**Kick-off: vacuum interrupter for the 12 kV indoor breaker**

Our breaker group needs a vacuum interrupter: the sealed switching bottle, one per phase, whose two contacts part in vacuum. It must carry load current for years and clear a short circuit on command. Plan for 50,000 a year.

**Electrical duty**
- 12 kV, 50 Hz, 1250 A continuous; breaks 31.5 kA.
- IEC 62271-1 withstand: 28 kV power frequency, 75 kV impulse.
- Outside, between live ends: 120 mm clearance and 160 mm creepage.
- Closed resistance 30 micro-ohms at most. Heat leaves only through the breaker's conductors.
- Internal pressure stays below 0.01 Pa.

**Breaker interfaces**
- Fixed end: flat terminal bar, one M12 bolt reaching up to 20 mm in.
- Moving end: M10 drive rod, up to 20 mm in, and a flexible link whose clamp has a 20 mm bore and is 22 mm long.
- The breaker supplies an 11 mm stroke, its damping, and 3200 N of contact force.
- Space: 92 mm diameter, 280 mm long with the contacts open.
- Mass: 2.0 kg.

**Use and handling**
- 10,000 operations.
- Contacts may lose 3 mm between them. A fitter must see this from outside.
- A loose unit must close itself with at least 80 N, new or worn.
- It must survive a 400 N hand pull on the moving end.
- If the fitter's spanner slips, the moving end may see 30 N m. It must turn less than 1.5 degrees each way.

The unit is live at both ends, sits inside the breaker's guarding, and is replaced whole.

We are a vacuum-device maker. Time in the assembly furnaces is our bottleneck: two cycles per unit at most.

## Design

**What has to pass through the bottle**

Three things go from end to end: current, contact force and heat. Vacuum carries hardly any heat, so the current path must also be the heat path: thick copper to both terminals. The force is 3200 N from the breaker plus the air's own push. The insulating wall should carry none of it.

For the wall I weigh glass against alumina. Glass would soften in a brazing furnace. Alumina survives it and can be metallised and brazed, so every vacuum seal can be made in a furnace. The tube is 157 mm long, which covers the 120 mm clearance. A smooth one would miss the 160 mm creepage, so I add 26 round ribs 1.5 mm high. Each adds about 1.1 mm of surface path: 157 + 26 x 1.1 = 185 mm.

The moving end needs a seal that travels. A sliding seal leaks and cannot hold 0.01 Pa for years, so I use a metal bellows with air inside and vacuum outside. That also gives the self-closing force. On a mean diameter of 38.5 mm, air pushes with 1164 mm² x 0.101 N/mm² = 118 N.

**Breaking 31.5 kA on a small disc**

Plain butt contacts let a large arc shrink to one spot and melt it. An axial magnetic field keeps it spread. A separate coil behind each contact would work, but adds a part and length. Instead the contact's own copper cup is the coil: 56 mm across with a 6 mm wall, cut by six slots slanted at 26 degrees. The current runs round through the fingers between them. Each finger is about 10 mm wide, so six give roughly 350 mm², or 3.6 A/mm² at rated current. I estimate 5 mT per kA on the axis at full gap, still to be measured.

On the cup sits a copper-chromium plate, which resists welding and erosion. Six radial slits, one over each slot mouth, break the eddy currents that would delay the field.

At 56 mm the fault loads the plate with 31.5 kA / 24.6 cm² = 1.28 kA/cm², the upper end for this kind of contact. The space would allow some 10 mm more diameter, but contacts and ceramic together would gain about a quarter of a kilogram, and mass is already my worst number. I stay at 56 mm and accept that only a breaking test settles it.

The slotted cup is a poor column. Spring and air press with about 3330 N, or 555 N on each slanted finger. Acting some 10 mm out, that bends its 6 x 10 mm section to roughly 55 MPa, more than furnace-softened copper bears without yielding. So a stainless spool stands inside each cup and takes the force from plate to stem. Its 12 mm waist sees 3330 / 113 = 29 MPa. Its resistance is tens of micro-ohms against about one for the fingers, so the current still goes round the coil.

**Stems, sized by their narrowest places**

Both stems are oxygen-free copper, because ordinary copper gives off gas in vacuum. The fixed stem is 24 mm, 452 mm² and 2.8 A/mm². It widens to 28 mm round the M12 thread, leaving 8 mm of metal between thread and vacuum. The moving stem is 26 mm, 22 at its foot and shoulder, and 20 where the link clamps. The worst solid section is the root of the clamped end: 1250 / 314 = 4.0 A/mm².

**Keeping metal vapour off the ceramic**

Each break sprays metal. A stainless vapour shield 90 mm long surrounds the contacts with 5.7 mm of radial gap and hides the ceramic from the arc. I could braze it between two ceramic halves, but that adds two vacuum seals. One tube with an inner ledge does the job: the shield's shoulder sits under the ledge and a bead is rolled out above it. At sealing heat the steel outgrows the alumina by 31.5 mm x 780 K x 11e-6 = 0.27 mm on the radius. The waist has 0.8 mm of room, so it slides on the ledge's flat flanks and doesn't crack it.

A small shield at each end screens the brazed ceramic edge, and another guards the bellows from droplets. All free rims are rolled, since a sharp edge would concentrate the field.

**Guiding, turning and overpulling**

A bellows must not be twisted or crushed. A moulded guide of glass-filled PBT holds the stem at four lips and four keys, with 0.2 mm of play on diameter and on key width. The keys allow 0.1 mm each way at 13 mm radius, or 0.44 degrees. At 30 N m each key takes about 625 N on 11.4 mm², or 55 MPa if they share evenly. Twelve lugs pass the torque to a steel retainer brazed on the cap.

After 13 mm, 2 mm beyond the stroke, the stem's shoulder meets the lips. The bellows is then 56 mm long, 0.8 of its free 70 mm. The gaps between the lips let its air in and out. A dot on the stem, centred 2.5 mm above the guide, sinks as the plates wear. At 3 mm of wear only a 0.3 mm sliver shows.

**Making 50,000 a year**

The envelope is pressed isostatically, turned green, fired, and ground on its ends. Caps, retainer and shields are press work, which wants one sheet thickness per piece and generous radii. The caps are Kovar, whose expansion is close to alumina's; their 1 mm rims stand edge-on on the ceramic, so they can flex. The fixed stem and cups start as forgings, since bar would waste copper. The moving stem and supports are turned from bar. The plates are pressed and sintered with their slits in. The bellows is formed from thin stainless tube. The guide is moulded to size, with 0.6 degrees of draft along collar, tail and keys; the short running lands on keys and lips stay parallel. I buy only the getter strip, which binds residual gas.

**Two furnace cycles**

I could pump through a tube and pinch it off, but that leaves a fragile stub and adds a step. Instead the second furnace cycle does both jobs.

1. Spot-weld the getter to the lower end shield. Stack each end in a jig and braze it with a filler that stays solid in the next cycle. Leak-test both.
2. Push the vapour shield up to the ledge and roll out its bead and neck.
3. Stack fixed end, silver-based seal ring, envelope, second ring and moving end. Twenty-four dimples on each ring hold a 0.3 mm gap. Pump and bake through it, then melt the rings shut.
4. Silver the terminals and paint the caps. Press in the guide and roll the retainer's rim over its flange.

**Check against the brief**

- Diameter 92 mm: met, 82 over the ribs.
- Length 280 mm: met, 237.5 closed and 250.5 at the hand stop.
- Mass 2.0 kg: **missed**, about 2.4. Stems weigh about 0.89, ceramic 0.66, contacts and supports 0.48, the rest 0.36. Contacts for 31.5 kA are the reason. Thinner stems or a shorter tube would each win back only part of the 0.4 kg, at a cost in heat or creepage, so I ask the breaker group: can the breaker carry 2.4 kg per phase? Release waits for the answer.
- Clearance and creepage: met, 157 and 185 mm.
- M12, M10 and link clamp: met; threads 20 mm deep, clamp seat 20 x 22 mm.
- Stroke 11 mm: met, with 2 mm spare.
- Self-closing 80 N: met by estimate. New, 118 N of air plus about 8 from the bellows; worn by 3 mm, the stretched bellows takes back about 16, leaving about 102, or 95 with the moving end hanging down.
- Contact force 3200 N: met by estimate, 29 MPa in the support's waist and under 20 in the copper of stems and cup floors.
- Wear visible from outside: not shown yet. As drawn, 0.3 mm of the dot is left at 3 mm of wear, but the tolerances of the brazed stack shift it. They have to be added up, or the dot drilled after sealing.
- Hand pull 400 N: met by estimate, about 6 MPa under the lips and 70 in the retainer's rolled rim.
- 30 N m and 1.5 degrees: to be tested. Wind-up should add about 0.3 degrees to the play, but uneven keys would raise the stress, and the furnace-softened copper keyways may dent: 55 MPa is already what I ruled out for the fingers. The keys' 6 mm running lands must be made longer before release.
- Resistance 30 micro-ohms: to be tested. I expect about 22, which is 1250² x 22e-6 = 34 W.
- 1250 A continuous: to be tested for temperature rise in the breaker, whose conductors must draw off that heat.
- 28 kV and 75 kV: to be tested. The tightest internal gap is 3.8 mm, bellows shield to vapour shield, if the latter sits centred, and 3.0 mm if it has slid over by its 0.8 mm.
- 31.5 kA: to be tested, and the main risk. If it fails, the contacts must grow into the spare diameter, and the mass with them.
- 10,000 operations: to be tested. About 22 folds would share 11 mm, 0.5 mm each. The thin bellows also has little reserve against buckling sideways under its internal air. Its wall and folds aren't in the model yet; fatigue and buckling have to be worked out from them before release.
- 0.01 Pa: to be tested on sealed units; every vacuum joint is brazed.
- Two furnace cycles in assembly: met.

design.py (build123d, millimetres) builds the pieces and their assembly, and ends with product, the parts list, where each made piece names the folder of its shop programs. Its other words: bodies: what moves as one, the first standing still; joins: how the copies of a body hold; joints: a tree, each at 0 in the pose drawn; stops: copies that meet at the end of a range; springs: their two ends; order: each copy with the way it comes from, and how far; show: about six seconds of the product at work; stands: false if it is held, hung or bolted down; mounted: what a wall, door or bench holds; set: formed after fitting; part_of: the larger machine; carries: the load of its use; yearly: how many are made in a year; spec: the ratings, loads, sizes and flows of such a product; tools: tool points with their payload; fills: oil, gas, sand, potting or vacuum in a vessel, not drawn.

FILE: design.py
from math import asin, degrees, radians, tan

from build123d import *


BRAZE_GAP, PIERCED_GAP = 0.1, 0.2  # on diameter, in turned and in pierced holes
EDGE = 0.5  # chamfer of turned ends, radius of moulded ones
STROKE, OVERTRAVEL = 11, 2
TRAVEL = STROKE + OVERTRAVEL

# Envelope
BODY_D, BODY_H = 82, 178
ENVELOPE_H, ROOT_D, ARRIS = 157, 79, 0.2
RIB_PITCH, RIB_R, RIB_BLEND = 5.55, 1.6, 1.4
LOWER_RIBS, UPPER_RIBS, FIRST_RIB = 19, 7, 5
BORE_D = 71
LEDGE_D, LEDGE_H, LEDGE_R, LEDGE_UP = 64.6, 3, 1, 112  # behind the smooth band; the shield slides on its flat flanks in the furnace

# Caps, seal rings and retainer
SEAL_D, SEAL_BORE, SEAL_T = ROOT_D - 2 * ARRIS, BORE_D + 2 * ARRIS, 0.1
DIMPLES, DIMPLE_D, DIMPLE_H = 24, 1, 0.3  # on the seal rings until they melt
CAP_D, CAP_R = 75.5, 4
CAP_H = (BODY_H - ENVELOPE_H) / 2 - SEAL_T
CAP_T = 1
RETAINER_D, RETAINER_H, RETAINER_R, RETAINER_FOOT = 47.5, 8, 4, 2

# Shields, bellows and getter
SHIELD_T, BEND_R, CURL_ANGLE = 0.8, 0.8, 270
CURL_R = BEND_R + SHIELD_T
VAPOUR_D, VAPOUR_BELLY, VAPOUR_BELOW, VAPOUR_ABOVE = 65, 69, 70, 20  # lengths from the ledge
VAPOUR_WAIST, VAPOUR_MOUTH, VAPOUR_CONE, BEAD_H = 63, 4, 6, 2.5
END_D, END_H, END_R, END_T, END_HOLE, END_LIP = 58, 15, 3, 0.5, 46, 2
HOOD_D, HOOD_H, HOOD_R, HOOD_BOSS, HOOD_GAP = 49, 10, 2.4, 4, 0.7  # bellows shield
BELLOWS_D, BELLOWS_BORE, BELLOWS_H, BELLOWS_FREE, CUFF_H = 44, 33, 69, 70, 2.5
CUFF_SEAT = BELLOWS_BORE - BRAZE_GAP
GETTER_T, GETTER_W, GETTER_ARC, GETTER_UP = 0.3, 5, 45, 3

# Contacts
CONTACT_D, CUP_BORE, CUP_H, CUP_FLOOR = 56, 44, 15, 5
CUP_BEVEL, CUP_DROP, CUP_R = 15, 2, 3
SLOTS, SLOT_W, SLOT_ANGLE, SLOT_Z, SLOT_FLOOR = 6, 1.4, 26, 13, 11
SPIGOT_D, RECESS, FOIL_T = 12, 1, 0.05
SUPPORT_D, SUPPORT_HEAD, SUPPORT_WAIST, SUPPORT_FLANGE = 20, 30, 12, 2
CUP_DEPTH, SUPPORT_UP = CUP_H - CUP_FLOOR, CUP_FLOOR - RECESS
SPIGOT_H, SUPPORT_H = SUPPORT_UP - FOIL_T, CUP_DEPTH - FOIL_T  # short by a braze foil, so that the plate seats on the fingers
PLATE_T, PLATE_BEVEL, PLATE_DROP, PLATE_R = 3, 3, 0.5, 2
SLIT_W, SLIT_ROOT = 2, 9
SLIT_TURN = degrees(asin((CUP_H - SLOT_Z) / tan(radians(SLOT_ANGLE)) / ((CONTACT_D + CUP_BORE) / 4)))

# Stems
PAD_D, PAD_H = 52, 6
STEM_D, NECK_D, NECK_H = 24, 28, 26
SHANK_D, FOOT_D, FOOT_H = 26, 22, HOOD_GAP + HOOD_BOSS + SHIELD_T
TIP_D, TIP_H, SHOULDER_D, SHOULDER_H = 20, 27, 22, 6.5
FLATS, FLATS_H, FLATS_TURN = 18, 5, 12
DOT_D, DOT_DEPTH, DOT_UP, DOT_TURN = 1.6, 0.8, 2.5, -23
KEYS, KEYWAY_W, KEYWAY_L = 4, 4, 31
FIXED_THREAD, MOVING_THREAD = (12, 1.75, 10.2), (10, 1.5, 8.5)  # ISO metric: size, pitch, tap drill
THREAD_DEPTH, DRILL_DEPTH, DRILL_POINT = 20, 25, 140

# Guide
GUIDE_D, GUIDE_H = 31, 12
DRAFT = 0.6
TAPER = tan(radians(DRAFT))
LIP_T, LIP_BORE, RELIEF_D, TAIL_D, TAIL_H = 3, 22.2, 26.2, 30.5, 18
CROSS_LOW, CROSS_HIGH = 6.5, 9.5  # width of the room round each key, which also vents the bellows
KEY_T, KEY_PLAY, KEY_LAND, KEY_LEAD = 3.5, 0.2, 6, 0.8
KEY_W, KEY_TIP = KEYWAY_W - KEY_PLAY, LIP_BORE / 2
FLANGE_PLAY, FLANGE_WEB, HOLLOW_D = 0.3, 3, 41
FLANGE_D, FLANGE_H = RETAINER_D - 2 * CAP_T - FLANGE_PLAY, RETAINER_H - CAP_T
GATE_FLAT = FLANGE_D / 2 - 0.5  # from the axis
LUGS, LUG_W, LUG_H, LUG_TAPER, LUG_TIGHT = 12, 2.5, 0.8, 4, 0.06
NOTCH_W, NOTCH_REACH = LUG_W - LUG_TIGHT, HOLLOW_D / 2

# Heights in the product
ENVELOPE_Z = PAD_H + CAP_H + SEAL_T
CAP_TOP = PAD_H + BODY_H
GUIDE_Z = CAP_TOP + RETAINER_H
TOP = GUIDE_Z + GUIDE_H + SHOULDER_H + TIP_H
BELLOWS_Z = CAP_TOP - CAP_T - BELLOWS_H
MOVING_Z = BELLOWS_Z - SHIELD_T - HOOD_GAP
CONTACT_Z = MOVING_Z - CUP_H - PLATE_T
FIXED_H = CONTACT_Z - PLATE_T - CUP_H
MOVING_H = TOP - MOVING_Z
STOP_H = GUIDE_Z + GUIDE_H - LIP_T - TRAVEL - MOVING_Z
WEAR_DOT = Rot(Z=DOT_TURN) * Pos(0, -SHOULDER_D / 2, GUIDE_Z + GUIDE_H + DOT_UP - MOVING_Z) * Rot(X=90)

UP = (Align.CENTER, Align.CENTER, Align.MIN)
DOWN = (Align.CENTER, Align.CENTER, Align.MAX)
OUTWARD = (Align.MIN, Align.CENTER)


def rings(part, d, z):
    """The round edges of that diameter at that height."""
    circles = part.edges().filter_by(GeomType.CIRCLE)
    return [e for e in circles if abs(e.radius - d / 2) < 0.01 and abs(e.arc_center.Z - z) < 0.01]


def point_length(drill):
    return drill / 2 / tan(radians(DRILL_POINT / 2))


def tapped_hole(size, pitch, drill):
    """A blind terminal thread, from z = 0 upward."""
    with BuildPart() as hole:
        Cylinder(size / 2, THREAD_DEPTH, align=UP)
        Cylinder(drill / 2, DRILL_DEPTH, align=UP)
        Cone(size / 2 + EDGE, size / 2, EDGE, align=UP)
        with Locations((0, 0, DRILL_DEPTH)):
            Cone(drill / 2, 0, point_length(drill), align=UP)
    return hole.part


def drawn_cup(d, h, r, t):
    """A sheet cup before it is pierced: floor on z = 0, mouth upward."""
    with BuildPart() as cup:
        Cylinder(d / 2, h, align=UP)
        with Locations((0, 0, t)):
            Cylinder(d / 2 - t, h, align=UP, mode=Mode.SUBTRACT)
        fillet(rings(cup, d - 2 * t, t), r - t)
        fillet(rings(cup, d, 0), r)
    return cup.part


def round_sheet(middle, t):
    """Sheet of thickness t about that middle line of its half section."""
    with BuildPart() as sheet:
        with BuildSketch(Plane.XZ):
            trace(middle, t)
        revolve(axis=Axis.Z)
    return sheet.part


def rolled_rim(d, z, t, r, angle, lip=0):
    """The rim on a wall that ends at height z: rolled inward, or outward by a negative angle, then straight for lip."""
    with BuildLine() as middle:
        arc = JernArc(((d - t) / 2, z), (0, 1), r - t / 2, angle)
        if lip:
            Line(arc @ 1, arc @ 1 + arc % 1 * lip)
    return round_sheet(middle.line, t)


def bevelled_disc(h, bevel, drop, r):
    """A disc of the contacts' diameter on z = 0, its upper rim bevelled and rounded."""
    rim = CONTACT_D / 2
    with BuildPart() as disc:
        with BuildSketch(Plane.XZ):
            Polygon((0, 0), (rim, 0), (rim, h - drop), (rim - bevel, h), (0, h), align=None)
        revolve(axis=Axis.Z)
        fillet(rings(disc, CONTACT_D, h - drop), r)
    return disc.part


def make_envelope():
    lower = [FIRST_RIB + i * RIB_PITCH for i in range(LOWER_RIBS)]
    upper = [ENVELOPE_H - FIRST_RIB - i * RIB_PITCH for i in range(UPPER_RIBS)]
    bore, ledge, root = BORE_D / 2, LEDGE_D / 2, ROOT_D / 2
    over, under = LEDGE_UP + LEDGE_H / 2, LEDGE_UP - LEDGE_H / 2
    with BuildPart() as envelope:
        with BuildSketch(Plane.XZ) as wall:
            Polygon((bore, 0), (root, 0), (root, ENVELOPE_H), (bore, ENVELOPE_H), (bore, over),
                    (ledge, over), (ledge, under), (bore, under), align=None)
            with Locations([(BODY_D / 2 - RIB_R, z) for z in lower + upper]):
                Circle(RIB_R)
            fillet([v for v in wall.vertices() if abs(v.X - root) < 0.01 and 1 < v.Y < ENVELOPE_H - 1], RIB_BLEND)
            fillet([v for v in wall.vertices() if abs(v.X - bore) < 0.01 and 1 < v.Y < ENVELOPE_H - 1], LEDGE_R)
            fillet([v for v in wall.vertices() if abs(v.X - ledge) < 0.01], EDGE)
            chamfer([v for v in wall.vertices() if not 1 < v.Y < ENVELOPE_H - 1], ARRIS)
        revolve(axis=Axis.Z)
    return envelope.part


def make_seal_ring():
    with BuildPart() as ring:  # as melted: until then its dimples hold the seal open, and the bottle is pumped out through it
        Cylinder(SEAL_D / 2, SEAL_T, align=UP)
        Hole(SEAL_BORE / 2)
    return ring.part


def make_fixed_cap():
    with BuildPart() as cap:
        add(drawn_cup(CAP_D, CAP_H, CAP_R, CAP_T))
        Hole((NECK_D + PIERCED_GAP) / 2)
    return cap.part


def make_moving_cap():
    with BuildPart() as cap:
        add(drawn_cup(CAP_D, CAP_H, CAP_R, CAP_T))
        Cylinder(CUFF_SEAT / 2, CAP_T + CUFF_H, align=UP)  # neck for the bellows' outer cuff
        Hole(CUFF_SEAT / 2 - CAP_T)
        fillet(rings(cap, CUFF_SEAT, CAP_T), BEND_R)
        fillet(rings(cap, CUFF_SEAT - 2 * CAP_T, 0), BEND_R + CAP_T)
    return cap.part


def make_retainer():
    wall = RETAINER_H - RETAINER_R
    with BuildPart() as retainer:
        add(drawn_cup(RETAINER_D, wall, RETAINER_FOOT, CAP_T))
        add(rolled_rim(RETAINER_D, wall, CAP_T, RETAINER_R, 90))  # closed tight over the guide's flange
        with BuildSketch():
            Circle(CUFF_SEAT / 2 - CAP_T)  # one mandrel centres this hole and the cap's neck
            with PolarLocations(0, LUGS):  # notches for the guide's lugs
                Rectangle(NOTCH_REACH, NOTCH_W, align=OUTWARD)
        extrude(amount=CAP_T, mode=Mode.SUBTRACT)
    return retainer.part


def make_vapour_shield():
    """Its waist, at z = 0, holds the bare ledge between the belly and a bead that is rolled after fitting; it hangs belly down."""
    neck, tube, belly = ((d - SHIELD_T) / 2 for d in (VAPOUR_WAIST, VAPOUR_D, VAPOUR_BELLY))
    low, high, bend = CURL_R - VAPOUR_ABOVE, VAPOUR_BELOW - CURL_R, BEND_R + SHIELD_T / 2
    waist = (LEDGE_H + SHIELD_T) / 2
    flank = belly - tube
    with BuildLine() as middle:
        FilletPolyline((tube, low), (tube, -waist - flank - BEAD_H), (belly, -waist - BEAD_H), (belly, -waist),
                       (neck, -waist), (neck, waist), (belly, waist), (belly, high - VAPOUR_MOUTH - VAPOUR_CONE),
                       (tube, high - VAPOUR_MOUTH), (tube, high), radius=bend)
        JernArc((tube, low), (0, -1), bend, -CURL_ANGLE)
        JernArc((tube, high), (0, 1), bend, CURL_ANGLE)
    return round_sheet(middle.line, SHIELD_T)


def make_end_shield():
    with BuildPart() as shield:
        add(drawn_cup(END_D, END_H - CURL_R, END_R, END_T))
        add(rolled_rim(END_D, END_H - CURL_R, END_T, CURL_R, -180, END_LIP))
        Hole(END_HOLE / 2)
    return shield.part


def make_bellows_shield():
    inside = CUFF_SEAT - 2 * SHIELD_T
    with BuildPart() as shield:
        add(drawn_cup(HOOD_D, HOOD_H - CURL_R, HOOD_R, SHIELD_T))
        add(rolled_rim(HOOD_D, HOOD_H - CURL_R, SHIELD_T, CURL_R, -180, HOOD_H - CURL_R))  # the cut edge lies in the lee of the contact cup
        Cylinder(CUFF_SEAT / 2, HOOD_BOSS + SHIELD_T, align=UP)  # boss for the bellows' inner cuff
        Cylinder(inside / 2, HOOD_BOSS, align=UP, mode=Mode.SUBTRACT)
        fillet(rings(shield, CUFF_SEAT, SHIELD_T) + rings(shield, inside, HOOD_BOSS), BEND_R)
        fillet(rings(shield, CUFF_SEAT, HOOD_BOSS + SHIELD_T) + rings(shield, inside, 0), CURL_R)
        Hole((FOOT_D + PIERCED_GAP) / 2)
    return shield.part


def make_bellows():
    with BuildPart() as bellows:
        Cylinder(BELLOWS_D / 2, BELLOWS_H, align=UP)
        Hole(BELLOWS_BORE / 2)
        fillet(rings(bellows, BELLOWS_BORE, 0) + rings(bellows, BELLOWS_BORE, BELLOWS_H), BEND_R)
    return bellows.part


def make_getter():
    with BuildPart() as getter:
        with BuildSketch(Plane.XZ), Locations((END_D / 2, 0)):
            Rectangle(GETTER_T, GETTER_W, align=Align.MIN)
        revolve(axis=Axis.Z, revolution_arc=GETTER_ARC)
    return getter.part


def make_contact_cup():
    with BuildPart() as cup:
        with Locations(Pos(Z=CUP_H) * Rot(X=180)):
            add(bevelled_disc(CUP_H, CUP_BEVEL, CUP_DROP, CUP_R))
        with Locations((0, 0, CUP_H)):
            CounterBoreHole(SPIGOT_D / 2, CUP_BORE / 2, CUP_DEPTH)
            Hole(SUPPORT_D / 2, CUP_DEPTH + RECESS)
        # The fingers between the slanted slots are a coil, whose axial field keeps the arc diffuse.
        with PolarLocations(SLOT_FLOOR, SLOTS), Locations(Pos(Z=SLOT_Z) * Rot(X=SLOT_ANGLE)):
            Box(CONTACT_D, 2 * CONTACT_D, SLOT_W, align=(*OUTWARD, Align.CENTER), mode=Mode.SUBTRACT)
    return cup.part


def make_contact_support():
    with BuildPart() as support:
        Cylinder((SUPPORT_D - BRAZE_GAP) / 2, SUPPORT_FLANGE, align=UP)
        Cylinder(SUPPORT_WAIST / 2, SUPPORT_H, align=UP)
        with Locations((0, 0, SUPPORT_H)):
            Cylinder(SUPPORT_HEAD / 2, SUPPORT_FLANGE, align=DOWN)
    return support.part


def plate_slits():
    """Radial slits against eddy currents, one over the mouth of each of the cup's slots."""
    with BuildSketch() as slits:
        with PolarLocations(CONTACT_D / 2, SLOTS, SLIT_TURN):
            SlotOverall(CONTACT_D - 2 * SLIT_ROOT, SLIT_W)
    return slits.sketch


def make_contact_plate():
    with BuildPart() as plate:
        add(bevelled_disc(PLATE_T, PLATE_BEVEL, PLATE_DROP, PLATE_R))
        Cylinder((CUP_BORE - BRAZE_GAP) / 2, RECESS, align=DOWN)
        extrude(plate_slits(), PLATE_T, both=True, mode=Mode.SUBTRACT)
    return plate.part


def make_fixed_stem():
    taper = (NECK_D - STEM_D) / 2
    with BuildPart() as stem:
        Cylinder(PAD_D / 2, PAD_H, align=UP)
        chamfer(rings(stem, PAD_D, 0), EDGE)
        Cylinder(NECK_D / 2, NECK_H, align=UP)
        with Locations((0, 0, NECK_H)):
            Cone(NECK_D / 2, STEM_D / 2, taper, align=UP)
        Cylinder(STEM_D / 2, FIXED_H, align=UP)
        Cylinder((SPIGOT_D - BRAZE_GAP) / 2, FIXED_H + SPIGOT_H, align=UP)
        add(tapped_hole(*FIXED_THREAD), mode=Mode.SUBTRACT)  # M12 for the breaker's terminal bolt
    return stem.part


def make_moving_stem():
    shoulder = MOVING_H - TIP_H
    with BuildPart() as stem:
        Cylinder((SPIGOT_D - BRAZE_GAP) / 2, SPIGOT_H, align=DOWN)
        Cylinder(FOOT_D / 2, FOOT_H, align=UP)
        with Locations((0, 0, FOOT_H)):
            for d, h in (SHANK_D, STOP_H), (SHOULDER_D, shoulder), (TIP_D, MOVING_H):
                Cylinder(d / 2, h - FOOT_H, align=UP)
        chamfer(rings(stem, TIP_D, MOVING_H) + rings(stem, SHOULDER_D, shoulder), EDGE)
        chamfer(rings(stem, SHANK_D, STOP_H), ARRIS)
        with BuildSketch(Plane.XY.offset(MOVING_H)), PolarLocations(FLATS / 2, 2):  # spanner flats
            Rectangle(TIP_D, TIP_D, align=OUTWARD)
        extrude(amount=-FLATS_H, mode=Mode.SUBTRACT)
        for k in range(KEYS):  # keyways against twist
            with BuildSketch(Plane.YZ.rotated((0, 0, k * 360 / KEYS)).offset(SHOULDER_D / 2)), Locations((0, STOP_H)):
                SlotOverall(2 * KEYWAY_L, KEYWAY_W, rotation=90)
            extrude(amount=KEYWAY_W, mode=Mode.SUBTRACT)
        with Locations(WEAR_DOT):  # sinks into the guide as the plates erode
            Hole(DOT_D / 2, DOT_DEPTH)
        with Locations(Pos(Z=MOVING_H) * Rot(X=180)):
            add(tapped_hole(*MOVING_THREAD), mode=Mode.SUBTRACT)  # M10 for the breaker's drive rod
    return stem.part


def guide_rooms():
    """The guide's bore in two rooms: a cross round the keys, open to the top, and the reliefs under the four lips."""
    parting = KEY_LEAD + KEY_LAND / 2 - TAIL_H
    cross_h, relief_h = GUIDE_H - parting, TAIL_H + GUIDE_H - LIP_T
    with BuildPart() as cross:
        for plane in Plane.XZ, Plane.YZ:
            with BuildSketch(plane):
                Polygon((-CROSS_LOW / 2, parting), (CROSS_LOW / 2, parting), (CROSS_HIGH / 2, GUIDE_H), (-CROSS_HIGH / 2, GUIDE_H), align=None)
            extrude(amount=GUIDE_D, both=True)
    with BuildPart() as middle:
        with Locations((0, 0, parting)):
            Cone(RELIEF_D / 2, RELIEF_D / 2 + cross_h * TAPER, cross_h, align=UP)
        add(cross.part, mode=Mode.INTERSECT)
    with BuildPart() as reliefs:
        with Locations((0, 0, -TAIL_H)):
            Cone(RELIEF_D / 2 + relief_h * TAPER, RELIEF_D / 2, relief_h, align=UP)
            Cylinder(LIP_BORE / 2, TAIL_H + GUIDE_H, align=UP)
        add(cross.part, mode=Mode.SUBTRACT)
    return middle.part, reliefs.part


def make_guide():
    hollow_h = FLANGE_H - FLANGE_WEB
    with BuildPart() as keys:  # a lead-in, a parallel land on which the stem runs, then draft
        with BuildSketch(Plane.XY.offset(-TAIL_H)), PolarLocations(KEY_TIP, KEYS):
            Rectangle(KEY_T, KEY_W, align=OUTWARD)
        extrude(amount=KEY_LEAD + KEY_LAND)
        chamfer(keys.edges().group_by(Axis.Z)[0], KEY_LEAD)
        extrude(keys.faces().group_by(Axis.Z)[-1], TAIL_H + GUIDE_H - KEY_LEAD - KEY_LAND, taper=DRAFT)
    with BuildPart() as guide:
        with Locations((0, 0, -FLANGE_H)):  # hollow, ribbed flange that fills the retainer
            Cylinder(FLANGE_D / 2, FLANGE_H - CAP_T, align=UP)
        fillet(rings(guide, FLANGE_D, -CAP_T), RETAINER_R - CAP_T - FLANGE_PLAY)
        fillet(rings(guide, FLANGE_D, -FLANGE_H), RETAINER_FOOT - CAP_T)
        with BuildSketch(), Locations((GATE_FLAT, 0)):  # keeps the gate's vestige off the retainer
            Rectangle(FLANGE_D, FLANGE_D, align=OUTWARD)
        extrude(amount=-FLANGE_H, mode=Mode.SUBTRACT)
        Cylinder(RETAINER_D / 2 - RETAINER_R - ARRIS, CAP_T, align=DOWN)
        with Locations((0, 0, -FLANGE_H)):
            Cone(HOLLOW_D / 2, HOLLOW_D / 2 - EDGE, hollow_h, align=UP, mode=Mode.SUBTRACT)
        with BuildSketch(Plane.XY.offset(-FLANGE_H), mode=Mode.PRIVATE) as ribs, PolarLocations(RELIEF_D / 2, LUGS):
            Rectangle((HOLLOW_D - RELIEF_D) / 2, LUG_W, align=OUTWARD)
        extrude(ribs.sketch, hollow_h + EDGE, taper=-DRAFT)
        extrude(ribs.sketch, -LUG_H, taper=LUG_TAPER)  # lugs that wedge into the retainer's notches
        Cone(GUIDE_D / 2, GUIDE_D / 2 - GUIDE_H * TAPER, GUIDE_H, align=UP)
        with Locations((0, 0, -FLANGE_WEB)):
            Cone(TAIL_D / 2 - (TAIL_H - FLANGE_WEB) * TAPER, TAIL_D / 2, TAIL_H - FLANGE_WEB, align=DOWN)
        ends = guide.edges().filter_by(GeomType.CIRCLE).sort_by(Axis.Z)
        fillet([ends[0], ends[-1], *rings(guide, GUIDE_D, 0)], EDGE)
        add(guide_rooms(), mode=Mode.SUBTRACT)
        add(keys.part)
    return guide.part


if __name__ == "__main__":
    seal_ring, end_shield = make_seal_ring(), make_end_shield()
    cup, support, plate = make_contact_cup(), make_contact_support(), make_contact_plate()
    OVER, TURNED = (180, 0, 0), (0, 0, FLATS_TURN)
    assembly = Compound(children=[
        Location((0, 0, 0)) * make_fixed_stem(),  # Fixed stem-1
        Location((0, 0, PAD_H)) * make_fixed_cap(),  # Fixed cap-1
        Location((0, 0, PAD_H + CAP_T + GETTER_UP)) * make_getter(),  # Getter-1
        Location((0, 0, PAD_H + CAP_T)) * end_shield,  # End shield-1
        Location((0, 0, FIXED_H)) * cup,  # Contact cup-1
        Location((0, 0, FIXED_H + SUPPORT_UP)) * support,  # Contact support-1
        Location((0, 0, CONTACT_Z - PLATE_T)) * plate,  # Contact plate-1
        Location((0, 0, ENVELOPE_Z - SEAL_T)) * seal_ring,  # Seal ring-1
        Location((0, 0, ENVELOPE_Z)) * make_envelope(),  # Envelope-1
        Location((0, 0, ENVELOPE_Z + LEDGE_UP), OVER) * make_vapour_shield(),  # Vapour shield-1
        Location((0, 0, CONTACT_Z + PLATE_T), OVER) * plate,  # Contact plate-2
        Location((0, 0, MOVING_Z - SUPPORT_UP), OVER) * support,  # Contact support-2
        Location((0, 0, MOVING_Z), OVER) * cup,  # Contact cup-2
        Location((0, 0, MOVING_Z), TURNED) * make_moving_stem(),  # Moving stem-1
        Location((0, 0, BELLOWS_Z - SHIELD_T)) * make_bellows_shield(),  # Bellows shield-1
        Location((0, 0, BELLOWS_Z)) * make_bellows(),  # Bellows-1
        Location((0, 0, ENVELOPE_Z + ENVELOPE_H + SEAL_T), OVER) * seal_ring,  # Seal ring-2
        Location((0, 0, CAP_TOP - CAP_T), OVER) * end_shield,  # End shield-2
        Location((0, 0, CAP_TOP), OVER) * make_moving_cap(),  # Moving cap-1
        Location((0, 0, CAP_TOP), TURNED) * make_retainer(),  # Retainer-1
        Location((0, 0, GUIDE_Z), TURNED) * make_guide(),  # Guide-1
    ])

ABOVE, BELOW = [0, 0, 1], [0, 0, -1]
# A first furnace run brazes each end, contact upward, with AgCuPd filler, which stays solid in the second; its foils are not drawn
END_BRAZES = [
    ("Fixed cap-1", "Fixed stem-1"), ("End shield-1", "Fixed cap-1"), ("Contact cup-1", "Fixed stem-1"),
    ("Contact support-1", "Contact cup-1"), ("Contact plate-1", "Contact cup-1"), ("Contact plate-1", "Contact support-1"),
    ("End shield-2", "Moving cap-1"), ("Retainer-1", "Moving cap-1"), ("Bellows-1", "Moving cap-1"),
    ("Bellows shield-1", "Moving stem-1"), ("Contact cup-2", "Moving stem-1"),
    ("Contact support-2", "Contact cup-2"), ("Contact plate-2", "Contact cup-2"), ("Contact plate-2", "Contact support-2"),
]
# The second run pumps and bakes the bottle, then melts the two seal rings.
SEAL_BRAZES = [("Seal ring-1", "Fixed cap-1"), ("Envelope-1", "Seal ring-1"), ("Seal ring-2", "Envelope-1"), ("Moving cap-1", "Seal ring-2")]
product = {
    "name": "Ceramic vacuum interrupter 12 kV 1250 A",
    "yearly": 50000,
    "part_of": "vacuum circuit breaker",
    "pieces": {
        "Envelope": {"folder": "envelope", "material": "ceramic Al2O3", "finish": "white glaze"},
        "Fixed cap": {"folder": "fixed_cap", "material": "nickel alloy Kovar", "finish": "#0b0b0c gloss paint"},
        "Moving cap": {"folder": "moving_cap", "material": "nickel alloy Kovar", "finish": "#0b0b0c gloss paint"},
        "Seal ring": {"folder": "seal_ring", "material": "fine silver", "finish": "#0b0b0c gloss paint", "set": True},  # AgCu28 eutectic, 779 C
        "Retainer": {"folder": "retainer", "material": "stainless steel 304L", "finish": "#0b0b0c gloss paint", "set": True},
        "Guide": {"folder": "guide", "material": "PBT-GF30 V0", "finish": "#101010 plastic"},
        "Fixed stem": {"folder": "fixed_stem", "material": "copper OFHC", "finish": "#d9cbc0 silver"},
        "Moving stem": {"folder": "moving_stem", "material": "copper OFHC", "finish": "#d9cbc0 silver"},
        "Contact cup": {"folder": "contact_cup", "material": "copper OFHC", "finish": "copper"},
        "Contact support": {"folder": "contact_support", "material": "stainless steel 304L", "finish": "nickel"},
        "Contact plate": {"folder": "contact_plate", "material": "copper-chromium contact", "finish": "copper"},
        "Bellows": {"folder": "bellows", "material": "stainless steel 316L", "finish": "stainless steel"},
        "Bellows shield": {"folder": "bellows_shield", "material": "stainless steel 304L", "finish": "nickel"},
        "Vapour shield": {"folder": "vapour_shield", "material": "stainless steel 304L", "finish": "stainless steel", "set": True},
        "End shield": {"folder": "end_shield", "material": "stainless steel 304L", "finish": "stainless steel"},
        "Getter": {"bought": "getter strip 24 x 5 x 0.3, zirconium alloy on nickel", "material": "nickel alloy 200", "finish": "nickel", "grams": 0.3},
    },
    "bodies": {
        "bottle": [],
        "moving contact": ["Moving stem-1", "Bellows shield-1", "Contact cup-2", "Contact support-2", "Contact plate-2"],
    },
    "joins": [
        *[[a, b, "braze"] for a, b in END_BRAZES + SEAL_BRAZES],
        ["Getter-1", "End shield-1", "weld"],  # spot weld
        ["Vapour shield-1", "Envelope-1", "stake"],  # bead rolled out over the ledge
        ["Retainer-1", "Guide-1", "stake"],  # rim rolled in over the flange
    ],
    "joints": [{"name": "open", "type": "slide", "on": "bottle", "moves": "moving contact", "at": [0, 0, GUIDE_Z], "axis": ABOVE, "range": [0, TRAVEL]}],
    "stops": [
        {"joint": "open", "at": 0, "between": ["Contact plate-2", "Contact plate-1"]},
        {"joint": "open", "at": TRAVEL, "between": ["Moving stem-1", "Guide-1"]},  # for handling only; in service the breaker stops the stem at STROKE
    ],
    "springs": [{"copy": "Bellows-1", "from": ["moving contact", [0, 0, BELLOWS_Z]], "to": ["bottle", [0, 0, BELLOWS_Z + BELLOWS_H]]}],
    "fills": [{"in": "Envelope-1", "of": "vacuum", "litres": 0.5}],
    # Jigs hold the stacks in line until they are brazed, with the retainer's notches set to the keyways.
    "order": [
        {"group": "fixed end", "steps": [
            {"put": ["End shield-1"]},
            {"put": ["Getter-1"], "from": [1, 0, 0], "travel": 20},
            {"put": ["Fixed cap-1"], "from": BELOW, "travel": 20},
            {"put": ["Fixed stem-1"], "from": BELOW, "travel": 90},
            {"put": ["Contact cup-1"], "from": ABOVE, "travel": 20},
            {"put": ["Contact support-1"], "from": ABOVE, "travel": 20},
            {"put": ["Contact plate-1"], "from": ABOVE, "travel": 20},
        ]},
        {"group": "moving cover", "steps": [
            {"put": ["Retainer-1"]},
            {"put": ["Moving cap-1"], "from": BELOW, "travel": 20},
            {"put": ["End shield-2"], "from": BELOW, "travel": 20},
            {"put": ["Bellows-1"], "from": BELOW, "travel": 20},
        ]},
        {"group": "moving end", "steps": [  # stacked and brazed upside down, so that each piece lies on the last
            {"put": ["Moving stem-1"]},
            {"put": ["Bellows shield-1"], "from": BELOW, "travel": 30},
            {"put": ["Contact cup-2"], "from": BELOW, "travel": 20},
            {"put": ["Contact support-2"], "from": BELOW, "travel": 20},
            {"put": ["Contact plate-2"], "from": BELOW, "travel": 20},
            {"put": ["@moving cover"], "from": ABOVE, "travel": 140},
        ]},
        {"put": ["Envelope-1"]},
        {"put": ["Vapour shield-1"], "from": BELOW, "travel": 140},
        {"put": ["Seal ring-1"], "from": BELOW, "travel": 20},
        {"put": ["@fixed end"], "from": BELOW, "travel": 90},
        {"put": ["Seal ring-2"], "from": ABOVE, "travel": 20},
        {"put": ["@moving end"], "from": ABOVE, "travel": 100},
        {"put": ["Guide-1"], "from": ABOVE, "travel": 90},
    ],
    "show": [
        {"move": {"open": STROKE}, "seconds": 1}, {"move": {"open": STROKE}, "seconds": 0.8}, {"move": {"open": 0}, "seconds": 1.2},
        {"move": {"open": STROKE}, "seconds": 1}, {"move": {"open": STROKE}, "seconds": 0.8}, {"move": {"open": 0}, "seconds": 1.2},
    ],
    "stands": False,  # bolted into the breaker in use
    "mounted": ["Fixed stem-1"],
    "carries": [{"on": ["Moving stem-1"], "newtons": 3200}],  # the breaker's contact spring
    "spec": {
        "volts": 12000, "amps": 1250, "hz": 50, "ka": 31.5, "bil_kv": 75, "watts_lost": 35, "cooling": "AN", "ip": "IP00",
        "size": [BODY_D, BODY_D, TOP], "grams": 2000,
        "mates": [["Fixed stem-1", "M12"], ["Moving stem-1", "M10"]],
        "swap": {"pull": ABOVE, "grip": "Envelope-1", "release": "terminal bolt and drive rod", "live": False, "tools": True},
        "loads": [{"on": "Moving stem-1", "newtons": 3200, "way": BELOW, "at": [0, 0, TOP]},
                  {"joint": "open", "newtons": 400}],  # a hand that pulls a loose bottle open against the guide
    },
}
